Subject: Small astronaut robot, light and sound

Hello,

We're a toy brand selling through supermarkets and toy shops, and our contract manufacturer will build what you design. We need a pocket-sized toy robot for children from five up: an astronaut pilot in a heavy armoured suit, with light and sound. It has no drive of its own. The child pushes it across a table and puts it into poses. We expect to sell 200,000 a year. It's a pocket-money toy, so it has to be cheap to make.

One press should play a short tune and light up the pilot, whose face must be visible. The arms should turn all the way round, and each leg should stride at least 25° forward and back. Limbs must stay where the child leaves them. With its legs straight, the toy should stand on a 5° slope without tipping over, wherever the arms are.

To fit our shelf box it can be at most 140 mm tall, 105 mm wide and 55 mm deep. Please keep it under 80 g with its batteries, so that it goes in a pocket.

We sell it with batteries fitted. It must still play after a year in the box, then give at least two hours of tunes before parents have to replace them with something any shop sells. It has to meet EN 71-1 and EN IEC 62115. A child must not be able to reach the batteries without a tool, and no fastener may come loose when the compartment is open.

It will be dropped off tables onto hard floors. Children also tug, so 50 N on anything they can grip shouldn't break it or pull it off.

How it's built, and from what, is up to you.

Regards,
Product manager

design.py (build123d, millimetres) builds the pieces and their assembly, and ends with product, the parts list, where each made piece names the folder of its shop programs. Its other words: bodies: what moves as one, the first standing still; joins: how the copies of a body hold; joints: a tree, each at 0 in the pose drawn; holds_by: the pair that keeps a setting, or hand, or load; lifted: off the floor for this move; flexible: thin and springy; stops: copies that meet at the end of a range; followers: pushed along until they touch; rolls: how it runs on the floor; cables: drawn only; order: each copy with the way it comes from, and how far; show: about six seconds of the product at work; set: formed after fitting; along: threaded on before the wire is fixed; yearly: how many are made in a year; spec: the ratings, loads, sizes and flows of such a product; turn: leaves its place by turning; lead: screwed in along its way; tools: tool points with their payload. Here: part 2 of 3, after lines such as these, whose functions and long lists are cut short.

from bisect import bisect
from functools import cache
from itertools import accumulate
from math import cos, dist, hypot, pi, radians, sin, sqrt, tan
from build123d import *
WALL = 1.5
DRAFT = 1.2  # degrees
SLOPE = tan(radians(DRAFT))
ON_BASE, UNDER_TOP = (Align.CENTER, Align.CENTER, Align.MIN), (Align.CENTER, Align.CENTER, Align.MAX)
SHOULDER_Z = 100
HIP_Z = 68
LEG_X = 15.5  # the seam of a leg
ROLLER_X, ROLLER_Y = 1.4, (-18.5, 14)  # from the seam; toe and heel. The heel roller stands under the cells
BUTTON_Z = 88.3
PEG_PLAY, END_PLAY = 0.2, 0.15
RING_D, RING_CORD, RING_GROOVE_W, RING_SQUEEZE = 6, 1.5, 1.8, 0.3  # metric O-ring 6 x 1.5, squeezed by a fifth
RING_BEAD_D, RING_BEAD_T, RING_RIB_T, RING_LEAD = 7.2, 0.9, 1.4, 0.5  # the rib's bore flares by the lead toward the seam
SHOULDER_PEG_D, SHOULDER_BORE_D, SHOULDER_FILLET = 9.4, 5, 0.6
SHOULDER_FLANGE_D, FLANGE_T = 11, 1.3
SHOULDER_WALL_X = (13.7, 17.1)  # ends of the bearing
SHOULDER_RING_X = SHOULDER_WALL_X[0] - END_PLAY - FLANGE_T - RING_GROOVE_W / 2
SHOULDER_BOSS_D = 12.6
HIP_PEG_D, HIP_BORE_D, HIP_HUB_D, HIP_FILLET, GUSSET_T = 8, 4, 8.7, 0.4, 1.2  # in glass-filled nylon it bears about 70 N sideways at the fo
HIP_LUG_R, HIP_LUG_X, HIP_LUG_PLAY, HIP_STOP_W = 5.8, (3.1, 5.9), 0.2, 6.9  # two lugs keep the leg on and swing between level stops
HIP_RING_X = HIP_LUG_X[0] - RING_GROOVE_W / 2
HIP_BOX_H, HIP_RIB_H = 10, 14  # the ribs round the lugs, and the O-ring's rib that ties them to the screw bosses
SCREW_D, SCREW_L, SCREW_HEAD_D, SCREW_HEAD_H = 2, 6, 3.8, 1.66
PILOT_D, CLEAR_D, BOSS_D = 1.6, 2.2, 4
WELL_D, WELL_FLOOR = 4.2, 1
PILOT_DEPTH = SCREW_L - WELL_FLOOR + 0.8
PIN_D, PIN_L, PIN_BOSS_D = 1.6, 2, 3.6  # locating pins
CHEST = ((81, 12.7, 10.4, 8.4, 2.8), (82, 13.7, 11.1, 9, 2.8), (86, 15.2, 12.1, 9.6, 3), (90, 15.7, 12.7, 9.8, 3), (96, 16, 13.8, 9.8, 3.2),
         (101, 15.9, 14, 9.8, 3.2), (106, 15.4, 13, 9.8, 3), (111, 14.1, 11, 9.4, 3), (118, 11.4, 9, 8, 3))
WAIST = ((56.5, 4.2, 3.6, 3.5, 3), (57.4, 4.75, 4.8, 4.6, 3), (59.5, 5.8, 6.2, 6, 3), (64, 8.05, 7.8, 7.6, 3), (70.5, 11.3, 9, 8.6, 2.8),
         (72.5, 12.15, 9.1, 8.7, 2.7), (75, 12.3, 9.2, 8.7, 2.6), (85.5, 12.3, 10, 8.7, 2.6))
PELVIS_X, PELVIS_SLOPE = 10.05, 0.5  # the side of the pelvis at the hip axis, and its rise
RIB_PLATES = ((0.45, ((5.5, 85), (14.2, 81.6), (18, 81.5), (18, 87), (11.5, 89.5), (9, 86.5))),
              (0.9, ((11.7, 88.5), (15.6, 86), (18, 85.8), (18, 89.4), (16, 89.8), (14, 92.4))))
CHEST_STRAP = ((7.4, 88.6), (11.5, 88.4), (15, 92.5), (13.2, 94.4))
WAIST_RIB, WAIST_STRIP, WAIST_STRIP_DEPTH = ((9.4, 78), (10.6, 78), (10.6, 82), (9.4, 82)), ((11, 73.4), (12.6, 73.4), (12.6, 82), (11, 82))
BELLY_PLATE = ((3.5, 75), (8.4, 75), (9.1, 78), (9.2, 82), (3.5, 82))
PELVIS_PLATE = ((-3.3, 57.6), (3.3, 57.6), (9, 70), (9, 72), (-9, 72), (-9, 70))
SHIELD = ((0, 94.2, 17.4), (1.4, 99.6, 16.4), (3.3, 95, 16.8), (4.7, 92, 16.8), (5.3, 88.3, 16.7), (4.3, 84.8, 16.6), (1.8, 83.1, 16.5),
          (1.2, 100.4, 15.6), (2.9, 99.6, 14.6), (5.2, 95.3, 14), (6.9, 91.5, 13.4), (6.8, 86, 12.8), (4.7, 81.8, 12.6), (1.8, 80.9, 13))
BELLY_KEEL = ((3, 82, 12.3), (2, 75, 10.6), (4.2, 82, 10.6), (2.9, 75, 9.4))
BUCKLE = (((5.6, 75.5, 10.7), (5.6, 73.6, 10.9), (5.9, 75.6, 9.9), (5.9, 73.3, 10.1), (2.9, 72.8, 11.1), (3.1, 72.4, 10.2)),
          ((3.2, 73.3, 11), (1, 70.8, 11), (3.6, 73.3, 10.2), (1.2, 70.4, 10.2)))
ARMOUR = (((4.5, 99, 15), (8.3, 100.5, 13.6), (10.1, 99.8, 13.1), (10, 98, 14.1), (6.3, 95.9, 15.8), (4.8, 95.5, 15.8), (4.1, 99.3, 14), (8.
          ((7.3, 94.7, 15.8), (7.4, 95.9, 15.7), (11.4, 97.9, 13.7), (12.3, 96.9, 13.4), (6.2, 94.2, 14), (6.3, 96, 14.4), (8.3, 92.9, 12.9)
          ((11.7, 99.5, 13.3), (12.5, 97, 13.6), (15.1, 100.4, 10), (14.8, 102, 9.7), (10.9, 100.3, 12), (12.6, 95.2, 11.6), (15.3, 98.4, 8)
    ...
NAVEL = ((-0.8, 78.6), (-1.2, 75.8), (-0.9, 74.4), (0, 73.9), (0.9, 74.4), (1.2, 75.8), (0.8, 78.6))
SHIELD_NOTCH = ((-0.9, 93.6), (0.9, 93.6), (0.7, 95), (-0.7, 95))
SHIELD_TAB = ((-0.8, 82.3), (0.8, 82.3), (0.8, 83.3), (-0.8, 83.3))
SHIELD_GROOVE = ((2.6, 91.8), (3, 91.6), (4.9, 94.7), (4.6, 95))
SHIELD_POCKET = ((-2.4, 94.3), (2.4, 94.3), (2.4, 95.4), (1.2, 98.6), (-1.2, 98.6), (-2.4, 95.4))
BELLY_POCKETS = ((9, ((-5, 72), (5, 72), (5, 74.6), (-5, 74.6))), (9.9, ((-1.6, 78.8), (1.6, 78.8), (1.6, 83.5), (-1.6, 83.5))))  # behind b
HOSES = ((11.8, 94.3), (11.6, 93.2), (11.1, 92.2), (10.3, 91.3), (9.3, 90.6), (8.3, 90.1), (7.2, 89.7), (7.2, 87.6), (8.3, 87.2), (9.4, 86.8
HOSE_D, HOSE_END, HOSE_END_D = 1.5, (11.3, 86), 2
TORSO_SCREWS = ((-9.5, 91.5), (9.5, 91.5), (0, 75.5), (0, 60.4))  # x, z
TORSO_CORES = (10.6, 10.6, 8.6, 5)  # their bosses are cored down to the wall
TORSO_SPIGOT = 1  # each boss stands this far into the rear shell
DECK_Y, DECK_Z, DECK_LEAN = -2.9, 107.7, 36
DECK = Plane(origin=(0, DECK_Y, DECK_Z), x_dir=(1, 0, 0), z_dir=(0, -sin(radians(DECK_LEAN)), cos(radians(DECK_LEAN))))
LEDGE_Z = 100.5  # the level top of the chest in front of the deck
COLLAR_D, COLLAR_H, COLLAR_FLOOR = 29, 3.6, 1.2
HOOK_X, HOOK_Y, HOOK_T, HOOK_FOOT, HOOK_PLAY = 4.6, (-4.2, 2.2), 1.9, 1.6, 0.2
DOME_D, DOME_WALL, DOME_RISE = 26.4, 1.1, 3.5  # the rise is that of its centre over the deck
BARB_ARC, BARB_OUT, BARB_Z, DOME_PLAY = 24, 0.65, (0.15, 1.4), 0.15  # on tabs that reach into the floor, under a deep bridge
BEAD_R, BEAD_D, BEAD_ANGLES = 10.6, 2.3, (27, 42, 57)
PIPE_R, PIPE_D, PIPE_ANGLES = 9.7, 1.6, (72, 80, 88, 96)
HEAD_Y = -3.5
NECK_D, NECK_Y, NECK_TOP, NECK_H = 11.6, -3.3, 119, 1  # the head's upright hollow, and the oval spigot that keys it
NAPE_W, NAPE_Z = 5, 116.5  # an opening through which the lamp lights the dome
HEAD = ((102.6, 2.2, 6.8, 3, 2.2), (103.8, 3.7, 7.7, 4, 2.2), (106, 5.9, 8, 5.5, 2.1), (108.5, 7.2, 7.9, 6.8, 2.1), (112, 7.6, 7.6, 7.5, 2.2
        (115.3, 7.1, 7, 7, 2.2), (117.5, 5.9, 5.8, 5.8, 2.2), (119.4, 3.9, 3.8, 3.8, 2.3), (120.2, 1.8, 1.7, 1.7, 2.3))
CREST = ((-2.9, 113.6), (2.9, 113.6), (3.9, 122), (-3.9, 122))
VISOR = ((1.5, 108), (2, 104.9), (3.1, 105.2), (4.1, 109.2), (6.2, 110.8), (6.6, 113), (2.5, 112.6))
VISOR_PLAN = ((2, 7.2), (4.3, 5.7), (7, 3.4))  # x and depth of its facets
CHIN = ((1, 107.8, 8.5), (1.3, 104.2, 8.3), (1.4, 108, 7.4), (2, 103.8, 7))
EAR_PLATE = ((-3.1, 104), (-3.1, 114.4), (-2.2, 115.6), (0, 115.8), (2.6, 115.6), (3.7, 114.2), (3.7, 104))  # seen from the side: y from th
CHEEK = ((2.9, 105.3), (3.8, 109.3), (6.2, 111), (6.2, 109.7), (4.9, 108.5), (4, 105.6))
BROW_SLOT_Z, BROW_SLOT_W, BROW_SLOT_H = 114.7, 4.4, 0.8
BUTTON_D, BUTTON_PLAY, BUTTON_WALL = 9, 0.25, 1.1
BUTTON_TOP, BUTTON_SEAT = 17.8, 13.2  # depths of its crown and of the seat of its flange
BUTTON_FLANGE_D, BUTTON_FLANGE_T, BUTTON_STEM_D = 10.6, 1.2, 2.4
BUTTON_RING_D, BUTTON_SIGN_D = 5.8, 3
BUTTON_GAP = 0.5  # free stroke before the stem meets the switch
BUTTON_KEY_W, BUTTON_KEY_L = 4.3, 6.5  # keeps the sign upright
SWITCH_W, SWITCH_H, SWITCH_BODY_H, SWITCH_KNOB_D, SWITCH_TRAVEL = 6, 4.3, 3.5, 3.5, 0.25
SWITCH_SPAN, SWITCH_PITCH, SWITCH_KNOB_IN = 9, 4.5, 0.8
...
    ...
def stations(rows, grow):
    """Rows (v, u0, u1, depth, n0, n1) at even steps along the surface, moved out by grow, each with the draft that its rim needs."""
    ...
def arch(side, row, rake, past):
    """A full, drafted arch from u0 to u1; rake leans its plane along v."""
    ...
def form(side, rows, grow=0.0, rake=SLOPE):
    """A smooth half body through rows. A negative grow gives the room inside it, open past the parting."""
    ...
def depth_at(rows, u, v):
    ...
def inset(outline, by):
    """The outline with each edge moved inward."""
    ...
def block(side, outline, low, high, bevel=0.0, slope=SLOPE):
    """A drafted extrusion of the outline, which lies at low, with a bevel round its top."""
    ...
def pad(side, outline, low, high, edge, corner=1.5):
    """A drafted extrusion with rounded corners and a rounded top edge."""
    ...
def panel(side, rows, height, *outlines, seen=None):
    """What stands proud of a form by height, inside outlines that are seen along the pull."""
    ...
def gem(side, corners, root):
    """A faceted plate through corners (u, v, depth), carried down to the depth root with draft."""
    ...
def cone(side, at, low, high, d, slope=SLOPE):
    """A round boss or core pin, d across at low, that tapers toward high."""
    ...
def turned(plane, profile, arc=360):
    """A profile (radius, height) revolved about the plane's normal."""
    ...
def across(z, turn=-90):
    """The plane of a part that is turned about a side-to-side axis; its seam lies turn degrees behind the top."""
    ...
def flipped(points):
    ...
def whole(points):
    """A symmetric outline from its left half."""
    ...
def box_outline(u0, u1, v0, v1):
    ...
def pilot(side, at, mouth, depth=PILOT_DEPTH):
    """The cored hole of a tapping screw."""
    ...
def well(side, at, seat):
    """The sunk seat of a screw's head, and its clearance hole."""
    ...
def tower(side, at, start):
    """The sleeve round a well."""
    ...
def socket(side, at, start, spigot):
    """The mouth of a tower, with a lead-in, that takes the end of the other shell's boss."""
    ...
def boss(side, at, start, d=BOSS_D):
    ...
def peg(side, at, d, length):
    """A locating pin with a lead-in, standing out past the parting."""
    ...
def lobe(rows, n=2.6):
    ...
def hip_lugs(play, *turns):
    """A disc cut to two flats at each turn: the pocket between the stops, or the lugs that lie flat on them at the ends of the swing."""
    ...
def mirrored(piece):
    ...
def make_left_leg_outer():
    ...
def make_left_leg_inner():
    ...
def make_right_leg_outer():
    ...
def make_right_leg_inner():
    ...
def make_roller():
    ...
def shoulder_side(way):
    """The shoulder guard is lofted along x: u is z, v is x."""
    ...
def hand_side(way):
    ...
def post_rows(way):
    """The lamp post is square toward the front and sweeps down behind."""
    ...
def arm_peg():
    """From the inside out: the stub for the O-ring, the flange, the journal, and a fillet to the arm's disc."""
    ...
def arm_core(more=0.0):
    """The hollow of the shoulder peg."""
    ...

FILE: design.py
@cache
def arm_skin(way):
    limb, top, hand, flat = arm_side(way), shoulder_side(way), hand_side(way), FRONT if way < 0 else BACK
    with BuildPart() as shoulder:
        add(form(top, SHOULDER))
        add(panel(top, SHOULDER, 0.4, SHOULDER_RIM, seen=flat))
        add(panel(top, SHOULDER, 0.25, SHOULDER_BAND, seen=flat))
        add(form(top, SHOULDER, 0.55) & block(flat, SHOULDER_CREST, -1, SHOULDER_CREST_W))
        add(pad(flat, SHOULDER_CLASP, 0, SHOULDER_CREST_W + 0.4, 0.6, 0.8))
        add(block(flat, CLASP_RECESS, SHOULDER_CREST_W + 1, SHOULDER_CREST_W + 0.1, slope=0.05), mode=Mode.SUBTRACT)
        add(form(top, post_rows(way)))
        add(arm_peg() & flat.space())
        if way < 0:
            low, high = LAMP_FACE_Z
            face = Side((LAMP_X, -LAMP_FACE_DEPTH, (low + high) / 2), (1, 0, 0), (0, LAMP_FACE_LEAN, 1), (0, -1, 0))
            half, tall = (POST[-1][0] - POST[0][0]) / 2 + 0.15, (high - low) / 2
            outline = box_outline(-half, half, -tall, tall)
            add(pad(face, outline, -4, 0.3, 0.4, 1.9))
            add(pad(Side(face.origin, face.u, face.v, -face.w), inset(outline, 0.7), -0.6, 0, 0.2, 1.4), mode=Mode.SUBTRACT)
            for z in LAMP_Z:
                r = LAMP_D / 2
                add(turned(face.plane(0, z - (low + high) / 2), ((0, -1), (r + 0.05, -1), (r, 0.45), (r - 0.3, 0.7), (r - 0.6, 0.6), (0, 0.9))))
            for x, z in RIVETS:
                with Locations(flat(x, z, depth_at(SHOULDER, z, x) + 0.2)):
                    Sphere(RIVET_D / 2)
    with BuildPart() as claw:
        add(pad(hand, HAND_BACK, 0, HAND_DEPTH + 0.3, 0.9))
        for step, low in ((0, 0), (0.3, 1)):
            add(pad(hand, inset(FINGERS, step), low, HAND_DEPTH / 2 * (low + 1), 0.6, 1.8))
        add(pad(hand, PALM, 0, PALM_DEPTH, 1))
        if way < 0:
            add(pad(hand, THUMB, 0, PALM_DEPTH - 0.2, 0.8))
        r = KNUCKLE_D / 2
        add(turned(hand.plane(*KNUCKLE, PALM_DEPTH), ((0, -1), (r + 0.05, -1), (r, 0.6), (r - 0.35, 0.8), (r - 0.65, 0.55), (0, 0.95))))
    with BuildPart() as upper:
        add(form(limb, UPPER_ARM))
        for height, outline in ARM_PLATES:
            add(panel(limb, UPPER_ARM, height, outline))
    with BuildPart() as skin:
        add(form(limb, FOREARM))
        add(panel(limb, FOREARM, 1, FOREARM_GUARD))
        add(form(limb, ELBOW))
        add(panel(limb, ELBOW, 0.2, ELBOW_BAND))
        add(panel(limb, FOREARM, 0.7, FOREARM_TRIM))
        add([block(limb, outline, 3, depth, bevel=0.2) for depth, outline in FOREARM_CLASPS])
        for rows in CUFFS:
            add(form(limb, lobe(rows, 2.4), rake=0.12))
        add([claw.part, upper.part, shoulder.part])
    return skin.part


@cache
def arm_room(way, pod, wall=WALL):
    limb, less = arm_side(way), WALL - wall
    with BuildPart() as room:
        add(form(shoulder_side(way), SHOULDER, -wall))
        add(block(FRONT if way < 0 else BACK, inset(box_outline(POST[0][0] + WALL + 0.1, POST[-1][0] - WALL, 103, 110), -less), -0.3, 4.4 + less))
        for rows in (UPPER_ARM, ELBOW, FOREARM):
            add(form(limb, rows, -wall))
        add(block(hand_side(way), inset(HAND_HOLLOW, -less), -0.3, PALM_DEPTH - 1.4 + less))
        if pod:
            add(form(arm_side(way, POD_SPLAY), POD, -wall))
    return room.part


def pod_skin(way):
    side = arm_side(way, POD_SPLAY)
    with BuildPart() as pod:
        add(form(side, POD))
        for height, outline in POD_RIBS:
            add(panel(side, POD, height, outline))
    return pod.part


@cache
def arm_shell(way, pod):
    hand = hand_side(way)
    with BuildPart() as hollow:
        add(arm_room(way, pod))
        add([boss(hand, at, 0, PIN_D + 0.5 if way < 0 else PIN_BOSS_D) for at in ARM_PINS], mode=Mode.SUBTRACT)
        add(arm_core())
        if way > 0:
            add([cone(hand, at, -0.6, depth, PIN_D + 0.2, slope=0.01) for at, depth in zip(ARM_PINS, ARM_SOCKETS)])
    with BuildPart() as shell:
        add(arm_skin(way))
        add(pod_skin(way) if pod else panel(arm_side(way), FOREARM, 1.45, FOREARM_PLATE))
        add(hollow.part, mode=Mode.SUBTRACT)
        if way < 0:
            add([peg(hand, at, PIN_D, PIN_L) for at in ARM_PINS])
    return shell.part


def make_left_arm_front():
    return arm_shell(-1, False)


def make_left_arm_rear():
    return arm_shell(1, False)


def make_right_arm_front():
    return mirrored(arm_shell(-1, True))


def make_right_arm_rear():
    return mirrored(arm_shell(1, True))


# ---------------------------------------------------------------- torso

def centred(rows, way):
    return tuple((z, -half, half, front if way < 0 else back, n, n) for z, half, front, back, n in rows)


def profile(points, half=30):
    """An outline (y, z) carried right across the robot."""
    return Solid.extrude(Face(Wire.make_polygon([(-half, y, z) for y, z in points])), Vector(2 * half, 0, 0))


def deck_z(y, under=0.0):
    return DECK_Z + (y - DECK_Y) * tan(radians(DECK_LEAN)) - under / cos(radians(DECK_LEAN))


def over_deck(under=0.0, half=30):
    """All that lies above the deck and the ledge in front of it, or above planes so far under them."""
    knee = DECK_Y + (LEDGE_Z - under - deck_z(DECK_Y, under)) / tan(radians(DECK_LEAN))
    return profile(((-40, LEDGE_Z - under - 0.5), (knee, LEDGE_Z - under), (30, deck_z(30, under)), (30, 150), (-40, 150)), half)


def pack_outline(less=0.0):
    with BuildSketch(Plane.XZ) as outline:
        Polygon(*inset(whole(PACK), less), align=None)
        fillet(outline.vertices(), PACK_CORNER_R - less / 2)
    return outline.sketch


def pack_seat(wall=0.0):
    """The raised back of the rear shell, on which the backpack sits."""
    with BuildPart() as seat:
        extrude(pack_outline(wall).moved(Location((0, PACK_Y - wall, 0))), PACK_Y - wall - 1, dir=(0, -1, 0), taper=-DRAFT)
    return seat.part


def both(outlines):
    return [*outlines, *map(flipped, outlines)]


def chest_armour():
    with BuildPart() as armour:
        add([gem(FRONT, whole(corners), 5) for corners in (SHIELD, BELLY_KEEL, *BUCKLE)])
        add([gem(FRONT, plate, 3) for plate in both(ARMOUR)])
        add(block(FRONT, SHIELD_TAB, 13, 16.3, bevel=0.15))
        grooves = [block(FRONT, groove, 18, 15.6, slope=0) for groove in both([SHIELD_GROOVE])]
        add([block(FRONT, NAVEL, 13, 10.35, slope=0.03), block(FRONT, SHIELD_NOTCH, 18, 16.8, slope=0.05), *grooves], mode=Mode.SUBTRACT)
    return armour.part


@cache
def torso_skin(way):
    side, chest, waist = FRONT if way < 0 else BACK, centred(CHEST, way), centred(WAIST, way)
    outer = SHOULDER_WALL_X[1]
    with BuildPart() as belly:
        add(form(side, waist))
        add(panel(side, waist, 0.35, PELVIS_PLATE))
        if way < 0:
            add(panel(side, waist, 0.6, *both([BELLY_PLATE])))
            add(panel(side, waist, 0.45, *both([WAIST_RIB])))
        add([block(side, strip, 0, WAIST_STRIP_DEPTH, bevel=0.2) for strip in both([WAIST_STRIP])])
    with BuildPart() as skin:
        add(form(side, chest))
        for height, outline in RIB_PLATES:
            add(panel(side, chest, height, *both([outline])))
        if way > 0:
            add(pack_seat())
        else:
            add(panel(side, chest, 0.3, *both([CHEST_STRAP])))
        add(belly.part)
        if way < 0:
            add(chest_armour())
            for d, spots in ((HOSE_D, HOSES[::2]), (HOSE_D, HOSES[1::2]), (HOSE_END_D, [HOSE_END])):
                with Locations(*[side(x, z, depth_at(chest, x, z) + (0.35 if z < 88 else -0.05)) for x, z in (*spots, *flipped(spots))]):
                    Sphere(d / 2, rotation=(90, 0, 0))
        add(over_deck(), mode=Mode.SUBTRACT)
        disc = turned(across(SHOULDER_Z, 0), ((0, 13), (SHOULDER_BOSS_D / 2, 13), (SHOULDER_BOSS_D / 2, outer - 0.2), (SHOULDER_PEG_D / 2, outer), (0, outer))) & side.space()
        add([disc, disc.mirror(Plane.YZ)])
    return skin.part


@cache
def torso_room(way, wall=WALL):
    side = FRONT if way < 0 else BACK
    with BuildPart() as room:
        add(form(side, centred(CHEST, way), -wall))
        add(form(side, centred(WAIST, way), -wall))
        if way < 0:
            add(over_deck(wall), mode=Mode.SUBTRACT)
            add(cone(side, (0, BUTTON_Z), 5, BUTTON_SEAT + WALL - wall, BUTTON_FLANGE_D + 0.9 + WALL - wall))
            add(block(side, inset(SHIELD_POCKET, wall - WALL), 10, 16 - wall))
            add(block(side, inset(box_outline(SHIELD_POCKET[0][0], SHIELD_POCKET[1][0], BUTTON_Z, SHIELD_POCKET[2][1] - 0.3), wall - WALL), 10, BUTTON_SEAT + WALL - wall))  # the button's keyway
            for depth, outline in BELLY_POCKETS:
                add(block(side, inset(outline, (wall - WALL) / 2), 3, depth + (WALL - wall) / 2))
        else:
            add(pack_seat(wall))
            add(block(side, box_outline(-20, 20, deck_z(0, WALL) - 0.3, 140), -1, 20, slope=-SLOPE), mode=Mode.SUBTRACT)
    return room.part


def pack_window():
    """The upper part of the opening for the cell bay; it runs in under the deck."""
    half = BAY_L / 2 + BAY_WALL + 1.1
    with BuildPart() as window:
        add(block(BACK, box_outline(-half, half, BAY_Z - 2, 125), PACK_Y + 2, 1.2))
        add(over_deck(WALL), mode=Mode.SUBTRACT)
    return window.part


def pack_opening(more=0.0):
    """The opening in the back wall for the speaker's magnet, the backpack's plug and the cell bay."""
    with BuildPart() as opening:
        with BuildSketch(Plane.XZ.offset(-PACK_Y - 0.1)):
            with Locations((0, SPEAKER_Z)):
                Circle(PACK_OPENING_W / 2 + more)
                Rectangle(PACK_OPENING_W + 2 * more, BAY_Z - SPEAKER_Z, align=(Align.CENTER, Align.MIN))
            with Locations((0, BAY_Z)):
                Rectangle(BAY_L + 2 * BAY_WALL + 0.6, BAY_D / 2 + BAY_WALL + 0.5 + more, align=(Align.CENTER, Align.MAX))
        extrude(amount=WALL + 0.2 - more)
    return opening.part


def board_prop():
    """A rib from tower to tower, whose nose touches the board."""
    low, high, rear = PROP_Z - PROP_T / 2, PROP_Z + PROP_T / 2, PACK_Y - WALL + 0.2
    return [block(BACK, box_outline(-half, half, low, high), rear, front, slope=0.01) for half, front in ((TORSO_SCREWS[1][0] - 1, 0.3), (PROP_W / 2, BOARD_BACK))]


def deck_slot(more=0.0):
    """The opening in the deck for the collar's hooks and the lamp."""
    half, front = HOOK_X + HOOK_PLAY + more, HOOK_Y[0] - HOOK_PLAY - more
    corners = [DECK.from_local_coords((0, along, up)) for along, up in ((front, 0), (8, 0), (8, -3), (front, -3))]
    return profile([(p.Y, p.Z) for p in corners], half)


def ring_seat(x, z, more=0.0):
    """The bore that squeezes an O-ring. It flares toward the seam, so that the closing shells can't pinch the ring."""
    r = RING_D / 2 + RING_CORD - RING_SQUEEZE + more
    flare = r + RING_LEAD
    rise = r * r / flare
    run = sqrt(r * r - rise * rise)
    with BuildPart() as seat:
        with BuildSketch(Plane.YZ.offset(x)):
            with Locations((0, z)):
                Circle(r)
                Polygon((0, -flare), (run, -rise), (run, rise), (0, flare), (-run, rise), (-run, -rise), align=None)
        extrude(amount=RING_GROOVE_W / 2 + more, both=True)
    return seat.part


def bearings(more=0.0):
    """The bores of the left arm and leg, with the seats of the O-rings and the pockets of the shoulder's flange and the hip's lugs."""
    r, pocket, (inner, outer) = (SHOULDER_PEG_D + PEG_PLAY) / 2 + more, SHOULDER_FLANGE_D / 2 + PEG_PLAY + more, SHOULDER_WALL_X
    start, inner = inner - FLANGE_T - END_PLAY - 0.05, inner + more
    shoulder = turned(across(SHOULDER_Z, 0), ((0, start - 0.05), (pocket, start), (pocket, inner - 0.03), (r, inner), (r, outer - 0.3), (r + 0.4, outer + 0.1), (0, outer + 0.1)))
    r = (HIP_PEG_D + PEG_PLAY) / 2 + more
    hip = turned(across(HIP_Z, 180), ((0, HIP_LUG_X[0]), (r, HIP_LUG_X[0]), (r, LEG_X - 2), (0, LEG_X - 2)))
    return [shoulder, ring_seat(SHOULDER_RING_X, SHOULDER_Z, more), hip, hip_lugs(HIP_LUG_PLAY + more, 0), ring_seat(HIP_RING_X, HIP_Z, more)]


def torso_ribs():
    """Outlines of the ribs that carry the left arm and leg."""
    saddle, boss_r, ring = SHOULDER_WALL_X[0] - 0.2, SHOULDER_BOSS_D / 2 - 0.1, RING_RIB_T / 2
    (x0, x1), stop = HIP_LUG_X, HIP_STOP_W / 2 - 0.2
    low, high = HIP_Z - HIP_BOX_H / 2, HIP_Z + HIP_BOX_H / 2
    return [box_outline(saddle, saddle + 3, SHOULDER_Z - boss_r, SHOULDER_Z + boss_r),
            box_outline(SHOULDER_RING_X - ring, SHOULDER_RING_X + ring, TORSO_SCREWS[1][1], SHOULDER_Z + boss_r - 0.2),
            box_outline(HIP_RING_X - ring, x0, HIP_Z - HIP_RIB_H / 2, HIP_Z + HIP_RIB_H / 2),
            ((HIP_RING_X, low), (PELVIS_X, low), (PELVIS_X, HIP_Z + 1), (x1 + WALL, HIP_Z + 1), (x1 + WALL, high), (HIP_RING_X, high),
             (HIP_RING_X, HIP_Z + stop), (x1, HIP_Z + stop), (x1, HIP_Z - stop), (HIP_RING_X, HIP_Z - stop))]


def torso_shell(way, posts):
    side = FRONT if way < 0 else BACK
    with BuildPart() as hollow:
        add(torso_room(way))
        for rib in torso_ribs():
            add([block(side, outline, -1, 14, slope=-0.01) for outline in both([rib])], mode=Mode.SUBTRACT)
        add(posts, mode=Mode.SUBTRACT)
    with BuildPart() as bores:
        for bore in bearings():
            add(bore)
        mirror(about=Plane.YZ)
    with BuildPart() as shell:
        add(torso_skin(way))
        add(hollow.part, mode=Mode.SUBTRACT)
        add(bores.part, mode=Mode.SUBTRACT)
    return shell.part


def make_torso_front():
    with BuildPart() as shell:
        add(torso_shell(-1, [boss(FRONT, at, -TORSO_SPIGOT) for at in TORSO_SCREWS] + [boss(FRONT, at, BOARD_DEPTH) for at in BOARD_POSTS]))
        add([peg(FRONT, at, BOSS_D, TORSO_SPIGOT) for at in TORSO_SCREWS])
        pilots = [pilot(FRONT, at, -TORSO_SPIGOT, depth + TORSO_SPIGOT) for at, depth in zip(TORSO_SCREWS, TORSO_CORES)] + [pilot(FRONT, at, BOARD_DEPTH, BOARD_PILOT) for at in BOARD_POSTS]
        guide = cone(FRONT, (0, BUTTON_Z), BUTTON_SEAT - 0.1, BUTTON_TOP + 1, BUTTON_D + 2 * BUTTON_PLAY, slope=-0.012)
        add([*pilots, guide, deck_slot()], mode=Mode.SUBTRACT)
    return shell.part


def make_torso_rear():
    with BuildPart() as shell:
        add(torso_shell(1, [tower(BACK, at, 0) for at in TORSO_SCREWS] + [boss(BACK, at, PACK_Y - PILOT_DEPTH) for at in PACK_SCREWS]))
        add(pack_opening() + pack_window(), mode=Mode.SUBTRACT)
        add(board_prop())
        wells = [socket(BACK, at, 0, TORSO_SPIGOT) + well(BACK, at, TORSO_SPIGOT + WELL_FLOOR) for at in TORSO_SCREWS]
        add(wells + [cone(BACK, at, PACK_Y + 0.1, PACK_Y - PILOT_DEPTH - 0.1, PILOT_D, slope=0) for at in PACK_SCREWS], mode=Mode.SUBTRACT)
    return shell.part


def make_button():
    r, flange, high = BUTTON_D / 2, BUTTON_FLANGE_D / 2, BUTTON_TOP - BUTTON_SEAT
    ring, stem, tip = BUTTON_RING_D / 2, BUTTON_STEM_D / 2, BOARD_DEPTH + SWITCH_H + BUTTON_GAP - BUTTON_SEAT
    with BuildPart() as button:
        with BuildSketch(Plane.XZ):
            with BuildLine():
                Polyline((ring, high - 0.2), (ring - 0.15, high - 0.45), (ring - 0.4, high - 0.45), (ring - 0.55, high - 0.2), (0, high - 0.2), (0, tip), (stem - 0.2, tip), (stem - 0.1, high - 1.6),
                         (r - BUTTON_WALL - 0.4, high - 1.7), (r - BUTTON_WALL - 0.1, high - 2), (r - BUTTON_WALL, -BUTTON_FLANGE_T), (flange, -BUTTON_FLANGE_T), (flange - 0.03, 0), (r + 0.05, 0), (r - 0.03, high - 1))
                RadiusArc((r - 0.03, high - 1), (ring, high - 0.2), -2.6)
            make_face()
        revolve(axis=Axis.Z)
        add(block(UP, box_outline(-BUTTON_KEY_W / 2, BUTTON_KEY_W / 2, r + 0.2, BUTTON_KEY_L), -BUTTON_FLANGE_T, 0))
        with BuildSketch(Plane.XY.offset(high - 0.3)):  # the raised power sign
            Circle(BUTTON_SIGN_D / 2)
            Circle(BUTTON_SIGN_D / 2 - 0.45, mode=Mode.SUBTRACT)
            with Locations((0, BUTTON_SIGN_D / 3)):
                Rectangle(1.3, BUTTON_SIGN_D / 2, mode=Mode.SUBTRACT)
                SlotOverall(1.9, 0.5, rotation=90)
        extrude(amount=0.3)
    return button.part


# ---------------------------------------------------------------- collar and dome, built on the deck's plane, and head

def under_ledge():
    """What the ledge of the chest takes from the collar."""
    return block(UP, box_outline(-25, 25, -25, 0), -8, 8, slope=0) - over_deck(-0.03, 40).moved(DECK.location.inverse())


def barb_windows():
    """Openings under the collar's wall for the dome's barbs, with room for them to spring inward."""
    half = DOME_D / 2 * sin(radians(BARB_ARC / 2)) + 0.4
    outline = box_outline(DOME_D / 2 - DOME_WALL - BARB_OUT - 0.2, COLLAR_D / 2 + 1, -half, half)
    return [block(UP, shape, -0.1, BARB_Z[1] + DOME_PLAY) for shape in both([outline])]


def hook_windows():
    """Openings in the floor through which the cavity forms the tops of the hooks' feet."""
    outline = box_outline(HOOK_X, HOOK_X + HOOK_FOOT + 0.15, HOOK_Y[0] - 0.15, HOOK_Y[1] + 0.15)
    return [block(UP, shape, -WALL - HOOK_PLAY, COLLAR_FLOOR + NECK_H + 0.1, slope=-0.012) for shape in both([outline])]


def make_collar():
    r, seat = COLLAR_D / 2, DOME_D / 2 + DOME_PLAY
    with BuildPart() as collar:
        with BuildSketch(Plane.XZ):
            with BuildLine():
                Polyline((r - 0.04, COLLAR_H - 1), (r + 0.02, 0), (0, 0), (0, COLLAR_FLOOR), (seat - 0.04, COLLAR_FLOOR), (seat, COLLAR_H - 0.3), (seat + 0.3, COLLAR_H))
                RadiusArc((seat + 0.3, COLLAR_H), (r - 0.04, COLLAR_H - 1), 1.1)
            make_face()
        revolve(axis=Axis.Z)
        lean = radians(DECK_LEAN)
        for up in (0, NECK_H):  # spigot for the head
            with BuildSketch(Plane.XY.offset(COLLAR_FLOOR + up)):
                with Locations((0, (NECK_Y - DECK_Y + COLLAR_FLOOR * sin(lean)) / cos(lean))):
                    Ellipse(NECK_D / 2 - 0.1 - 0.2 * up, NECK_D / 2 / cos(lean) - 0.1 - up * tan(lean))
        loft()
        for ring, d, angles in ((BEAD_R, BEAD_D, BEAD_ANGLES), (PIPE_R, PIPE_D, PIPE_ANGLES)):
            for angle in (*angles, *(-a for a in angles)):
                with Locations((ring * sin(radians(angle)), -ring * cos(radians(angle)), COLLAR_FLOOR)):
                    Cylinder(d / 2, d / 3, align=ON_BASE)
                    with Locations((0, 0, d / 3)):
                        Sphere(d / 2, arc_size1=0, align=None)
        add(under_ledge(), mode=Mode.SUBTRACT)
        for way in (-1, 1):  # hooks that slide in under the deck
            add(block(UP, box_outline(way * (HOOK_X - HOOK_T), way * HOOK_X, *HOOK_Y), 0.1, -WALL - HOOK_PLAY - 0.1, slope=0))
            add(block(UP, box_outline(way * (HOOK_X - HOOK_T), way * (HOOK_X + HOOK_FOOT), *HOOK_Y), -WALL - HOOK_PLAY, -WALL - HOOK_PLAY - HOOK_FOOT))
        add(hook_windows() + barb_windows(), mode=Mode.SUBTRACT)
        Hole(LED_D / 2 + 0.1)
    return collar.part

def make_dome():
    r, inner, (low, high) = DOME_D / 2, DOME_D / 2 - DOME_WALL, BARB_Z
    with BuildPart() as dome:
        with BuildSketch(Plane.XZ):
            with BuildLine():
                RadiusArc((r, DOME_RISE), (0, DOME_RISE + r), -r)
                Line((0, DOME_RISE + r), (0, DOME_RISE + inner))
                RadiusArc((0, DOME_RISE + inner), (inner, DOME_RISE), inner)
                Polyline((inner, DOME_RISE), (inner + 0.05, COLLAR_FLOOR), (r - 0.15, COLLAR_FLOOR), (r + 0.02, high), (r, DOME_RISE))
            make_face()
        revolve(axis=Axis.Z)
        for turn in (0, 180):  # two barbs that snap into the collar
            with BuildSketch(Plane.XZ.rotated((0, 0, turn - BARB_ARC / 2))):
                Polygon((inner + 0.08, low), (r - 0.05, low), (r + BARB_OUT, high - 0.3), (r + BARB_OUT, high), (inner + 0.3, high), (inner + 0.05, COLLAR_FLOOR), align=None)
            revolve(axis=Axis.Z, revolution_arc=BARB_ARC)
    return dome.part


def helmet(grow=0.0):
    front, back = (Side((0, HEAD_Y, 0), (1, 0, 0), (0, 0, 1), (0, way, 0)) for way in (-1, 1))
    rings = []
    for row in stations(centred(HEAD, -1), grow):
        behind = row_at(HEAD, min(max(row[0], HEAD[0][0]), HEAD[-1][0]))[3] + grow
        rings.append(Wire([arch(front, row, 0, 0), arch(back, (*row[:3], behind, *row[4:]), 0, 0)]))
    return Solid.make_loft(rings)


def head_hollow(more=0.0):
    r, equator = NECK_D / 2 + more, NECK_TOP - NECK_D / 2
    with BuildPart() as hollow:
        with BuildSketch(Plane.YZ):
            with BuildLine():
                Polyline((NECK_Y, equator + r), (NECK_Y, LEDGE_Z), (NECK_Y + r + 0.01 * (equator - LEDGE_Z), LEDGE_Z), (NECK_Y + r, equator))
                RadiusArc((NECK_Y + r, equator), (NECK_Y, equator + r), -r)
            make_face()
        revolve(axis=Axis((0, NECK_Y, 0), (0, 0, 1)))
    return hollow.part


def nape_opening():
    return block(UP, box_outline(-NAPE_W / 2, NAPE_W / 2, NECK_Y, NECK_Y + NECK_D), DECK_Z, NAPE_Z)


def make_head():
    face = Side((0, HEAD_Y, 0), (1, 0, 0), (0, 0, 1), (0, -1, 0))
    plan = Face(Wire.make_polygon([face(x, 100, depth) for x, depth in whole(VISOR_PLAN)]))
    with BuildPart() as head:
        add(helmet())
        add(helmet(0.45) & (block(face, CREST, 0, 12) + block(face, CREST, 0, -12)))
        for way in (-1, 1):
            add(helmet(0.3) & block(Side(face.origin, (0, 1, 0), (0, 0, 1), (way, 0, 0)), EAR_PLATE, 1, 9, slope=0))
        add([solid for outline in both([CHEEK]) for solid in (helmet(0.4) & block(face, outline, 0, 12)).solids()])
        add(block(face, whole(VISOR), 10, VISOR_PLAN[-1][1] + 0.1) - Solid.extrude(plan, Vector(0, 0, 20)), mode=Mode.SUBTRACT)
        add(gem(face, whole(CHIN), 4))
        add(block(face, box_outline(-BROW_SLOT_W / 2, BROW_SLOT_W / 2, BROW_SLOT_Z - BROW_SLOT_H / 2, BROW_SLOT_Z + BROW_SLOT_H / 2), 9, 7), mode=Mode.SUBTRACT)
        split(bisect_by=DECK.offset(COLLAR_FLOOR))
        add(head_hollow(), mode=Mode.SUBTRACT)
        add(nape_opening(), mode=Mode.SUBTRACT)
    return head.part


# ---------------------------------------------------------------- backpack

def trough(d, half, rear):
    """A round-bottomed trough along x that is open toward the back."""
    with BuildPart() as shape:
        with BuildSketch(Plane.YZ):
            with BuildLine():
                spread = (rear - BAY_Y) * SLOPE
                ThreePointArc((BAY_Y, BAY_Z - d / 2), (BAY_Y - d / 2, BAY_Z), (BAY_Y, BAY_Z + d / 2))
                Polyline((BAY_Y, BAY_Z + d / 2), (rear, BAY_Z + d / 2 + spread), (rear, BAY_Z - d / 2 - spread), (BAY_Y, BAY_Z - d / 2))
            make_face()
        extrude(amount=half + 1, both=True)
        add(block(BACK, box_outline(-half, half, BAY_Z - d, BAY_Z + d), BAY_FRONT, rear + 0.1, slope=-0.01), mode=Mode.INTERSECT)
    return shape.part


def door_outline(more=0.0, drop=0.0):
    return box_outline(-DOOR_W / 2 - more, DOOR_W / 2 + more, DOOR_Z[0] - drop, DOOR_Z[1] + more)


def pack_tier(low, high, rear, less):
    """The backpack's outline between two heights, drawn back to rear and rounded there."""
    with BuildPart() as tier:
        extrude(pack_outline(less).moved(Location((0, PACK_Y, 0))), rear - PACK_Y, dir=(0, 1, 0), taper=1.5 * DRAFT)
        add(block(BACK, box_outline(-20, 20, low, high), PACK_Y - 1, rear + 1, slope=0.03), mode=Mode.INTERSECT)
        fillet(tier.faces().sort_by(Axis.Y)[-1].edges(), PACK_EDGE_R)
    return tier.part


def before_pack():
    """All that lies in front of the backpack."""
    return profile(((PACK_Y, 40), *PACK_LEAN, (PACK_LEAN[-1][0], 150), (-20, 150), (-20, 40)))


def pack_room(wall=WALL):
    """The hollow: shallow behind the speaker, deep round the bay."""
    less = WALL - wall
    with BuildPart() as room:
        extrude(pack_outline(wall).moved(Location((0, PACK_Y - 0.1, 0))), DOOR_Y - wall - PACK_Y + 0.1, dir=(0, 1, 0), taper=DRAFT)
        add(block(BACK, box_outline(-20, 20, 60, PACK_ROOF + less / 2), PACK_Y - 2, DOOR_Y, slope=0.01), mode=Mode.INTERSECT)
        add(block(BACK, box_outline(-20, 20, 50, TRAY[-1][1] + wall), DOOR_Y, PACK_TIERS[0][2] - wall), mode=Mode.SUBTRACT)
    return room.part


def tab_slots(floor=BAY_Z + BAY_D / 2 - 0.3):
    """Ways from the front to the lips that hold the door's tabs."""
    outline = box_outline(DOOR_TAB_X - DOOR_TAB_W / 2 - 0.4, DOOR_TAB_X + DOOR_TAB_W / 2 + 0.4, floor, PACK_ROOF)
    return [block(BACK, shape, PACK_Y - 2, DOOR_Y + 0.2, slope=0.01) for shape in both([outline])]


def bay_reliefs():
    """Under those ways the bay's wall ends at full thickness, not in a feather edge."""
    return [slot & BACK.space(BAY_RELIEF_Y) for slot in tab_slots(BAY_Z)]


def nut_pocket(more=0.0):
    r = (NUT_AF + 0.1 + 2 * more) / sqrt(3)
    return block(BACK, [(r * cos(k * pi / 3), DOOR_SCREW_Z + r * sin(k * pi / 3)) for k in range(6)], NUT_SEAT + more, PACK_Y, slope=-0.01)


def pry_notch(more=0.0):
    return block(BACK, box_outline(-NOTCH_W / 2 - more, NOTCH_W / 2 + more, NOTCH_Z - more, BAY_Z), NOTCH_Y - more, DOOR_Y + 0.1, slope=-0.012)


def contact_slots(span, floor, more=0.0):
    """A slot across each end of the bay, down to floor: wide ones for the contacts' wings, narrow ones through the bottom for their feet and tabs."""
    half = (span + CONTACT_PLAY) / 2 + more
    outline = box_outline(BAY_L / 2 - CONTACT_SLOT - more, BAY_L / 2 + more, BAY_Z - half, BAY_Z + half)
    return [block(BACK, shape, BAY_FRONT, DOOR_Y + 0.1, slope=-0.01) & BACK.space(floor - more) for shape in both([outline])]


def make_backpack():
    rear, grille_y = PACK_TIERS[-1][2], PACK_TIERS[0][2]
    r, wing_y = SPEAKER_D / 2, BAY_Y + WING_Y
    bay = trough(BAY_D + 2 * BAY_WALL, BAY_L / 2 + BAY_WALL, DOOR_Y - 1)
    with BuildPart() as hollow:
        add(pack_room())
        add([tower(BACK, at, PACK_Y) for at in PACK_SCREWS], mode=Mode.SUBTRACT)
        add(turned(BACK.plane(0, SPEAKER_Z, SPEAKER_Y), ((r - SPEAKER_RIM, 2), (r - SPEAKER_RIM, 0), (r + 0.2, 0), (r + 0.22, -1), (r + 0.5, -1.4), (r + 1.25, -1.4), (r + 1.3, 2))), mode=Mode.SUBTRACT)
        add([pry_notch(BAY_WALL), *contact_slots(WING_SPAN + 0.4, wing_y, BAY_WALL)], mode=Mode.SUBTRACT)
    with BuildPart() as pack:
        add(pack_tier(*PACK_TIERS[-1]))
        add(profile(HANDLE_BACK), mode=Mode.SUBTRACT)
        for tier in PACK_TIERS[:-1]:
            add(pack_tier(*tier))
        add(before_pack(), mode=Mode.SUBTRACT)
        with BuildSketch(Plane.XZ.offset(-rear - 1)):  # window of the handle
            Polygon(*whole(HANDLE_WINDOW), align=None)
            fillet(vertices().group_by(Axis.Y)[-1], 1.6)
        extrude(amount=rear + 1 - PACK_Y, taper=DRAFT, mode=Mode.SUBTRACT)
        add(hollow.part, mode=Mode.SUBTRACT)
        add(bay)
        add(trough(BAY_D, BAY_L / 2, rear), mode=Mode.SUBTRACT)
        add(block(BACK, door_outline(0.25, 3), DOOR_Y + DOOR_T + 0.3, DOOR_Y), mode=Mode.SUBTRACT)
        half = DOOR_BOSS_D / 2 + 0.5
        add(block(BACK, box_outline(-half, half, DOOR_Z[0] - 3, DOOR_SCREW_Z + half), DOOR_Y + 0.1, DOOR_BOSS_Y), mode=Mode.SUBTRACT)
        add([block(BACK, tray, DOOR_Y + 0.1, grille_y) for tray in both([TRAY])], mode=Mode.SUBTRACT)
        add([pry_notch(), *tab_slots(), *contact_slots(WING_SPAN, wing_y)], mode=Mode.SUBTRACT)
        add(bay_reliefs() + contact_slots(CONTACT_W, BAY_FRONT), mode=Mode.SUBTRACT)
        add([well(BACK, at, PACK_Y + WELL_FLOOR) for at in PACK_SCREWS], mode=Mode.SUBTRACT)
        add(nut_pocket(), mode=Mode.SUBTRACT)
        add(cone(BACK, (0, DOOR_SCREW_Z), NUT_SEAT - 0.1, DOOR_BOSS_Y + 0.1, CLEAR_D + 0.1, slope=-0.25), mode=Mode.SUBTRACT)  # the screw's tip swings out of it
        with BuildSketch(Plane.XZ.offset(-grille_y - 0.1)):  # grille
            for k, length in enumerate(GRILLE_SLOTS):
                with Locations((0, GRILLE_Z + k * GRILLE_PITCH)):
                    SlotOverall(length, GRILLE_W)
        extrude(amount=WALL + 0.2, mode=Mode.SUBTRACT)
        with BuildSketch(Plane.XZ.offset(-grille_y)):  # plus and minus
            with Locations((-POLE_X, DOOR_SCREW_Z), (POLE_X, DOOR_SCREW_Z)):
                Rectangle(POLE_L, POLE_W)
            with Locations((-POLE_X, DOOR_SCREW_Z)):
                Rectangle(POLE_W, POLE_L)
        extrude(amount=0.2, mode=Mode.SUBTRACT)
    return pack.part


def make_door():
    with BuildPart() as door:
        add(block(BACK, door_outline(), DOOR_Y, DOOR_Y + DOOR_T, bevel=0.3))
        for x in (-DOOR_TAB_X, DOOR_TAB_X):
            with BuildSketch(Plane.YZ.offset(x)):
                root, tip = BAY_Z + BAY_D / 2 - 0.1, DOOR_Z[1] + DOOR_TAB_L
                Polygon((DOOR_Y, root - 0.3), (DOOR_Y - DOOR_TAB_T, root), (DOOR_Y - DOOR_TAB_T, tip - 0.3), (DOOR_Y, tip), align=None)
            extrude(amount=DOOR_TAB_W / 2, both=True)
        add(cone(BACK, (0, DOOR_SCREW_Z), DOOR_Y + 0.1, DOOR_BOSS_Y, DOOR_BOSS_D))
        with Locations(Plane((0, DOOR_Y + DOOR_T, DOOR_SCREW_Z), z_dir=BACK.w)):
            CounterBoreHole(DOOR_HOLE_D / 2, WELL_D / 2 + 0.05, DOOR_SINK)
    return door.part


# ---------------------------------------------------------------- contacts and board

def contact_outline():
    """The blank, with its solder tab and its wings: x, y and the radius of each corner."""
    (low, high), tab, foot, wing = CONTACT_Y, CONTACT_TAB_W / 2, CONTACT_W / 2, WING_SPAN / 2
    return whole(((tab, low - CONTACT_TAB_L, 0.6), (tab, low, 0.3), (foot, low, 0.5), (foot, WING_Y, 0.3), (wing, WING_Y, 0.3), (wing, high, 0.5)))


def tongue_end():
    """Where the tongue ends before it is bent."""
    return TONGUE_ROOT - ROOT_BEND_L - TONGUE_L - CREST_BEND_L - TONGUE_TIP


def tab_knee():
    """The axis about which the tab is bent round the edge of its slot."""
    y = sqrt(CONTACT_BEND_R ** 2 - (CONTACT_BEND_R + CONTACT_T - CONTACT_SLOT) ** 2) - BAY_D / 2 - BAY_WALL
    return Axis((0, y, CONTACT_BEND_R + CONTACT_T), (-1, 0, 0))


def tab_eye():
    return 0, CONTACT_Y[0] - CONTACT_TAB_L + CONTACT_TAB_W / 2


def make_contact(fitted=True):
    """A sprung cell contact. Once it is fitted, its tab is bent under the bay's floor, with the eye left clear of the plastic for the iron."""
    a, mid = radians(TONGUE_ANGLE), CONTACT_BEND_R + CONTACT_T / 2
    with BuildPart() as contact:
        with BuildSketch() as blank:
            corners = contact_outline()
            Polygon(*[corner[:2] for corner in corners], align=None)
            for x, y, r in corners:
                fillet(blank.vertices().sort_by_distance((x, y, 0))[0], r)
            with Locations((0, TONGUE_ROOT)):
                Rectangle(TONGUE_W + 2 * TONGUE_SLOT, TONGUE_ROOT - tongue_end() + TONGUE_SLOT, align=(Align.CENTER, Align.MAX), mode=Mode.SUBTRACT)
            with Locations(tab_eye()):
                Circle(CONTACT_HOLE_D / 2, mode=Mode.SUBTRACT)
        extrude(amount=CONTACT_T)
        with BuildSketch(Plane.YZ):
            with BuildLine():
                root = JernArc((TONGUE_ROOT, CONTACT_T / 2), (-1, 0), mid, -TONGUE_ANGLE)
                leaf = PolarLine(root @ 1, TONGUE_L, 180 - TONGUE_ANGLE)
                crest = JernArc(leaf @ 1, (-cos(a), sin(a)), mid, TONGUE_CREST)
                PolarLine(crest @ 1, TONGUE_TIP, 180 - TONGUE_ANGLE + TONGUE_CREST)
            trace(line_width=CONTACT_T)
        extrude(amount=TONGUE_W / 2, both=True)
        if fitted:
            knee = tab_knee()
            tip = contact.part.split(Plane.XZ.offset(TAB_BEND_L - knee.position.Y))
            split(bisect_by=Plane.XZ.offset(-knee.position.Y), keep=Keep.BOTTOM)
            revolve(contact.faces().sort_by(Axis.Y)[0], knee, TAB_ANGLE)
            add(tip.translate((0, TAB_BEND_L, 0)).rotate(knee, TAB_ANGLE))
    return contact.part


def board_notches():
    """Where the board's edge goes round the upper screw bosses."""
    return [(x, z - BUTTON_Z) for x, z in TORSO_SCREWS[:2]]


def socket_pins(name):
    first, count = SOCKETS[name]
    return [first + k * SOCKET_PITCH for k in range(count)]


def make_board():
    with BuildPart() as board:
        with BuildSketch():
            step = board_notches()[0][1]
            Polygon(*whole(((BOARD_W / 2, BOARD_LOW), (BOARD_W / 2, step), (BOARD_TOP_W / 2, step), (BOARD_TOP_W / 2, BOARD_HIGH))), align=None)
            with Locations(*board_notches()):
                Circle(BOARD_NOTCH_D / 2, mode=Mode.SUBTRACT)
            with Locations(*BOARD_SCREWS):
                Circle(CLEAR_D / 2, mode=Mode.SUBTRACT)
            with Locations(*[(x, SOCKET_Y) for name in SOCKETS for x in socket_pins(name)]):
                Circle(SOCKET_HOLE_D / 2, mode=Mode.SUBTRACT)
        extrude(amount=BOARD_T)
    return board.part


# ---------------------------------------------------------------- bought parts

def make_screw(length, head_d=SCREW_HEAD_D, head_h=SCREW_HEAD_H, point=1.6, tip_d=0.4):
    """A pan head screw with a cross recess."""
    r = SCREW_D / 2
    with BuildPart() as screw:
        with BuildSketch(Plane.XZ):
            with BuildLine():
                Polyline((head_d / 3, head_h), (0, head_h), (0, -length), (tip_d / 2, -length), (r, point - length), (r, 0), (head_d / 2, 0), (head_d / 2, head_h / 2))
                RadiusArc((head_d / 2, head_h / 2), (head_d / 3, head_h), -1)
            make_face()
        revolve(axis=Axis.Z)
        with BuildSketch(Plane.XY.offset(head_h)):
            Rectangle(SCREW_D, 0.5)
            Rectangle(0.5, SCREW_D)
        extrude(amount=-head_h / 2, mode=Mode.SUBTRACT)
    return screw.part


def make_nut():
    with BuildPart() as nut:
        with BuildSketch():
            RegularPolygon(NUT_AF / 2, 6, major_radius=False)
            Circle(SCREW_D / 2, mode=Mode.SUBTRACT)
        extrude(amount=NUT_H)
    return nut.part


def make_captive_screw():
    with BuildPart() as screw:
        add(make_screw(DOOR_SCREW_L, 4, 1.6, 0.2, 1.6))
        with BuildSketch():
            Circle(SCREW_D)
            Circle(DOOR_NECK_D / 2, mode=Mode.SUBTRACT)
        extrude(amount=DOOR_THREAD_L - DOOR_SCREW_L, mode=Mode.SUBTRACT)
    return screw.part


def plug_outline(count):
    """The plug's section, with a key at each end."""
    half, (near, far) = (count - 1) * SOCKET_PITCH / 2 + SOCKET_RIM, SOCKET_SIDES
    return whole(((half - 0.8, near + 0.5), (half - 0.8, far - 1.2), (half - 0.4, far - 1.2), (half - 0.4, far - 0.5)))


def make_socket(count):
    with BuildPart() as header:
        with Locations((0, sum(SOCKET_SIDES) / 2)):
            Box((count - 1) * SOCKET_PITCH + 2 * SOCKET_RIM, SOCKET_SIDES[1] - SOCKET_SIDES[0], SOCKET_H, align=ON_BASE)
        with BuildSketch(Plane.XY.offset(SOCKET_FLOOR)):
            Polygon(*inset(plug_outline(count), SOCKET_GRIP / 2), align=None)
        extrude(amount=SOCKET_H, mode=Mode.SUBTRACT)
        with GridLocations(SOCKET_PITCH, 0, count, 1):
            Hole((SOCKET_PIN_D - SOCKET_GRIP) / 2)
    return header.part


def make_socket_pin():
    with BuildPart() as pin:
        with Locations((0, 0, SOCKET_PIN_Z[0])):
            Cylinder(SOCKET_PIN_D / 2, SOCKET_PIN_Z[1] - SOCKET_PIN_Z[0], align=ON_BASE)
    return pin.part


def make_crimp():
    with BuildPart() as crimp:
        with Locations((0, 0, MATED_H)):
            Box(*CRIMP, align=UNDER_TOP)
        Cylinder((SOCKET_PIN_D - SOCKET_GRIP) / 2, SOCKET_H, align=ON_BASE, mode=Mode.SUBTRACT)
    return crimp.part


def make_plug(count):
    with BuildPart() as plug:
        with BuildSketch(Plane.XY.offset(SOCKET_FLOOR)):
            Polygon(*plug_outline(count), align=None)
        extrude(amount=MATED_H - SOCKET_FLOOR)
        chamfer(plug.faces().sort_by(Axis.Z)[0].edges(), 0.15)
        with Locations((0, sum(SOCKET_SIDES) / 2, MATED_H)):  # the rim that it is gripped by
            Box((count - 1) * SOCKET_PITCH + 2 * SOCKET_RIM, SOCKET_SIDES[1] - SOCKET_SIDES[0], 0.8, align=UNDER_TOP)
        with Locations((0, 0, MATED_H)), GridLocations(SOCKET_PITCH, 0, count, 1):
            Box(*CRIMP, align=UNDER_TOP, mode=Mode.SUBTRACT)
            Hole(SOCKET_HOLE_D / 2)
    return plug.part


def make_ring():
    with BuildPart() as ring:
        Torus((RING_D + RING_CORD) / 2, RING_CORD / 2)
    return ring.part


def make_axle():
    with BuildPart() as pin:
        Cylinder(AXLE_D / 2, AXLE_L, align=ON_BASE)
        chamfer(pin.edges().filter_by(GeomType.CIRCLE), 0.15)
    return pin.part


def make_cell():
    with BuildPart() as cell:
        Cylinder(CELL_D / 2, CELL_H - 0.4, align=ON_BASE)  # the can is the plus pole
        fillet(cell.edges().filter_by(GeomType.CIRCLE), 0.4)
        Cylinder(CELL_D / 2 - 1.3, CELL_H, align=ON_BASE)
    return cell.part


def make_led():
    with BuildPart() as led:
        Cylinder(LED_D / 2, LED_H, align=ON_BASE)
        fillet(led.edges().sort_by(Axis.Z)[-1], LED_D / 2 - 0.1)
        Cylinder(LED_FLANGE_D / 2, LED_FLANGE_T, align=ON_BASE)
        with GridLocations(LED_PITCH, 0, 2, 1):
            Box(0.5, 0.5, LED_LEAD, align=UNDER_TOP)
    return led.part


def make_switch_body():
    side = SWITCH_W / 2
    leg = ((side - 0.3, 1), (side - 0.3, 1.3), (side + 0.7, 1.3), (side + 0.7, 0.3), (SWITCH_SPAN / 2, 0.3), (SWITCH_SPAN / 2, 0), (side + 0.4, 0), (side + 0.4, 1))
    with BuildPart() as body:
        Box(SWITCH_W, SWITCH_W, SWITCH_BODY_H, align=ON_BASE)
        with Locations((0, 0, SWITCH_BODY_H)):
            Hole(SWITCH_KNOB_D / 2 + 0.1, SWITCH_KNOB_IN + SWITCH_TRAVEL)
        for y in (-SWITCH_PITCH / 2, SWITCH_PITCH / 2):
            with BuildSketch(Plane.XZ.offset(y)):
                Polygon(*leg[::-1], align=None)
                mirror(about=Plane.YZ)
            extrude(amount=0.35, both=True)
    return body.part


def make_switch_knob():
    with BuildPart() as knob:
        with Locations((0, 0, SWITCH_H)):
            Cylinder(SWITCH_KNOB_D / 2, SWITCH_H - SWITCH_BODY_H + SWITCH_KNOB_IN, align=UNDER_TOP)
        chamfer(knob.faces().sort_by(Axis.Z)[-1].edges(), 0.15)
    return knob.part


def make_chip():
    """The sound chip under its drop of epoxy."""
    with BuildPart() as chip:
        Cylinder(CHIP_D / 2, CHIP_H, align=ON_BASE)
        fillet(chip.edges().sort_by(Axis.Z)[-1], CHIP_H - 0.3)
    return chip.part


def make_speaker_basket():
    a, b, g = SPEAKER_D / 2 - SPEAKER_RIM - 0.8, SPEAKER_FLOOR / 2, -SPEAKER_RIM_H
    with BuildPart() as basket:
        with BuildSketch(Plane.XZ):
            with BuildLine():
                Polyline((0, -SPEAKER_TRAY), (b, -SPEAKER_TRAY), (a, g), (SPEAKER_D / 2, g), (SPEAKER_D / 2, g - 0.5), (a + 0.5, g - 0.5), (b + 0.4, -SPEAKER_TRAY - 0.5), (0, -SPEAKER_TRAY - 0.5), close=True)
            make_face()
        revolve(axis=Axis.Z)
        with PolarLocations((SPEAKER_CUP + SPEAKER_FLOOR) / 4, 6):
            Hole(SPEAKER_RIM / 2)
        with Locations((0, 0, -SPEAKER_H)):
            Cylinder(SPEAKER_CUP / 2, SPEAKER_H - SPEAKER_TRAY, align=ON_BASE)  # the magnet in its cup
        fillet(basket.edges().group_by(Axis.Z)[0], 0.5)
    return basket.part


def make_speaker_cone():
    a, g, c = SPEAKER_D / 2 - SPEAKER_RIM, -SPEAKER_RIM_H, SPEAKER_CUP * 0.36
    roll, low = 0.07 * SPEAKER_D, -SPEAKER_TRAY + 0.6
    with BuildPart() as film:
        with BuildSketch(Plane.XZ):
            with BuildLine():
                for up in (0, 0.25):
                    Line((a - 0.02, g + up), (a - 0.8, g + up))
                    ThreePointArc((a - 0.8, g + up), (a - 0.8 - roll / 2, g + up + 0.1 * roll), (a - 0.8 - roll, g + up))
                    Line((a - 0.8 - roll, g + up), (c, low + up))
                    ThreePointArc((c, low + up), (c / 2, low + up + 0.19 * c), (0, low + up + 0.25 * c))
                Line((a - 0.02, g), (a - 0.02, g + 0.25))
                Line((0, low + 0.25 * c), (0, low + 0.25 * c + 0.25))
            make_face()
        revolve(axis=Axis.Z)
    return film.part


def make_speaker_gasket():
    with BuildPart() as gasket:
        Cylinder(SPEAKER_D / 2, SPEAKER_RIM_H, align=UNDER_TOP)
        Hole(SPEAKER_D / 2 - SPEAKER_RIM)
    return gasket.part


def make_speaker_terminals():
    with BuildPart() as terminals:
        with Locations((0, -SPEAKER_PAD_R, -SPEAKER_TRAY - 0.5)):
            Box(SPEAKER_CUP * 0.38, 1.7, 0.6, align=UNDER_TOP)
            with Locations((-1, 0, -0.6), (1, 0, -0.6)):
                Cylinder(0.7, 0.2, align=UNDER_TOP)  # solder
    return terminals.part


# ---------------------------------------------------------------- assembly

def facing(point, way):
    """A place whose z axis points that way."""
    return Plane(point, z_dir=way).location


HOME = Location()
TO_FRONT, TO_BACK = (90, 0, 0), (-90, 0, 0)
ROLLERS = [(hand * (LEG_X + ROLLER_X), y, ROLLER_D / 2) for hand in (1, -1) for y in ROLLER_Y]
CONTACT_PLACES = {hand: Plane((hand * BAY_L / 2, BAY_Y, BAY_Z), x_dir=(0, 0, hand), z_dir=(-hand, 0, 0)) for hand in (-1, 1)}
SOCKET_PLACES = {name: Location((first + (count - 1) * SOCKET_PITCH / 2, BOARD_BACK, BUTTON_Z + SOCKET_Y), TO_BACK) for name, (first, count) in SOCKETS.items()}
PIN_PLACES = {name: [Location((x, BOARD_BACK, BUTTON_Z + SOCKET_Y), TO_BACK) for x in socket_pins(name)] for name in SOCKETS}

if __name__ == "__main__":
    roller, axle, screw = make_roller(), make_axle(), make_screw(SCREW_L)
    ring, cell, contact = make_ring(), make_cell(), make_contact()
    pin, crimp = make_socket_pin(), make_crimp()
    switch_place = Location((0, -BOARD_DEPTH, BUTTON_Z), TO_FRONT)
    speaker_place = Location((0, SPEAKER_Y, SPEAKER_Z), TO_BACK)
    assembly = Compound(children=[
        HOME * make_torso_front(),  # Torso front-1
        HOME * make_torso_rear(),  # Torso rear-1
        HOME * make_backpack(),  # Backpack-1
        HOME * make_door(),  # Battery door-1
        DECK.location * make_collar(),  # Collar-1
        DECK.location * make_dome(),  # Dome-1
        HOME * make_head(),  # Pilot head-1
        Location((0, -BUTTON_SEAT, BUTTON_Z), TO_FRONT) * make_button(),  # Chest button-1
        HOME * make_left_arm_front(),  # Left arm front-1
        HOME * make_left_arm_rear(),  # Left arm rear-1
        HOME * make_right_arm_front(),  # Right arm front-1
        HOME * make_right_arm_rear(),  # Right arm rear-1
        HOME * make_left_leg_outer(),  # Left leg outer-1
        HOME * make_left_leg_inner(),  # Left leg inner-1
        HOME * make_right_leg_outer(),  # Right leg outer-1
        HOME * make_right_leg_inner(),  # Right leg inner-1
        *[facing((hand * x, 0, z), (1, 0, 0)) * ring for hand in (1, -1) for x, z in ((SHOULDER_RING_X, SHOULDER_Z), (HIP_RING_X, HIP_Z))],  # Friction ring
        *[facing(at, (1, 0, 0)) * roller for at in ROLLERS],  # Roller
        *[facing((x - AXLE_L / 2, y, z), (1, 0, 0)) * axle for x, y, z in ROLLERS],  # Axle pin
        *[facing((hand * (LEG_X - LEG_SPIGOT - WELL_FLOOR), y, z), (-hand, 0, 0)) * screw for hand in (1, -1) for y, z in LEG_SCREWS],  # Leg screw
        *[Location((x, TORSO_SPIGOT + WELL_FLOOR, z), TO_BACK) * screw for x, z in TORSO_SCREWS],  # Torso screw
        *[Location((x, PACK_Y + WELL_FLOOR, z), TO_BACK) * screw for x, z in PACK_SCREWS],  # Backpack screw
        Location((0, BOARD_BACK, BUTTON_Z), TO_FRONT) * make_board(),  # Sound board-1
        *[Location((x, BOARD_BACK, z), TO_BACK) * screw for x, z in BOARD_POSTS],  # Board screw
        SOCKET_PLACES["Pack"] * make_socket(SOCKETS["Pack"][1]),  # Pack socket-1
        *[place * pin for place in PIN_PLACES["Pack"]],  # Pack socket pin
        SOCKET_PLACES["Pack"] * make_plug(SOCKETS["Pack"][1]),  # Pack plug-1
        *[place * crimp for place in PIN_PLACES["Pack"]],  # Pack plug contact
        SOCKET_PLACES["Lamp"] * make_socket(SOCKETS["Lamp"][1]),  # Lamp socket-1
        *[place * pin for place in PIN_PLACES["Lamp"]],  # Lamp socket pin
        SOCKET_PLACES["Lamp"] * make_plug(SOCKETS["Lamp"][1]),  # Lamp plug-1
        *[place * crimp for place in PIN_PLACES["Lamp"]],  # Lamp plug contact
        switch_place * make_switch_body(),  # Switch body-1
        switch_place * make_switch_knob(),  # Switch knob-1
        Location((0, -BOARD_DEPTH, BUTTON_Z + CHIP_Z), TO_FRONT) * make_chip(),  # Sound chip-1
        DECK.location * Location((0, 0, -LED_FLANGE_T)) * make_led(),  # LED-1
        speaker_place * make_speaker_basket(),  # Speaker basket-1
        speaker_place * make_speaker_cone(),  # Speaker cone-1
        speaker_place * make_speaker_gasket(),  # Speaker gasket-1
        speaker_place * make_speaker_terminals(),  # Speaker terminals-1
        *[place.location * contact for place in CONTACT_PLACES.values()],  # Cell contact
        *[facing(((k - CELL_COUNT / 2) * CELL_H, BAY_Y, BAY_Z), (1, 0, 0)) * cell for k in range(CELL_COUNT)],  # Cell
        Location((0, NUT_SEAT, DOOR_SCREW_Z), TO_FRONT) * make_nut(),  # Door nut-1
        Location((0, DOOR_Y + DOOR_T - DOOR_SINK, DOOR_SCREW_Z), TO_BACK) * make_captive_screw(),  # Door screw-1
    ])


def moulded(folder, material="ABS", finish="white plastic"):
    return {"folder": folder, "material": material, "finish": finish}


def copies(name, *numbers):
    return [f"{name}-{k}" for k in numbers]
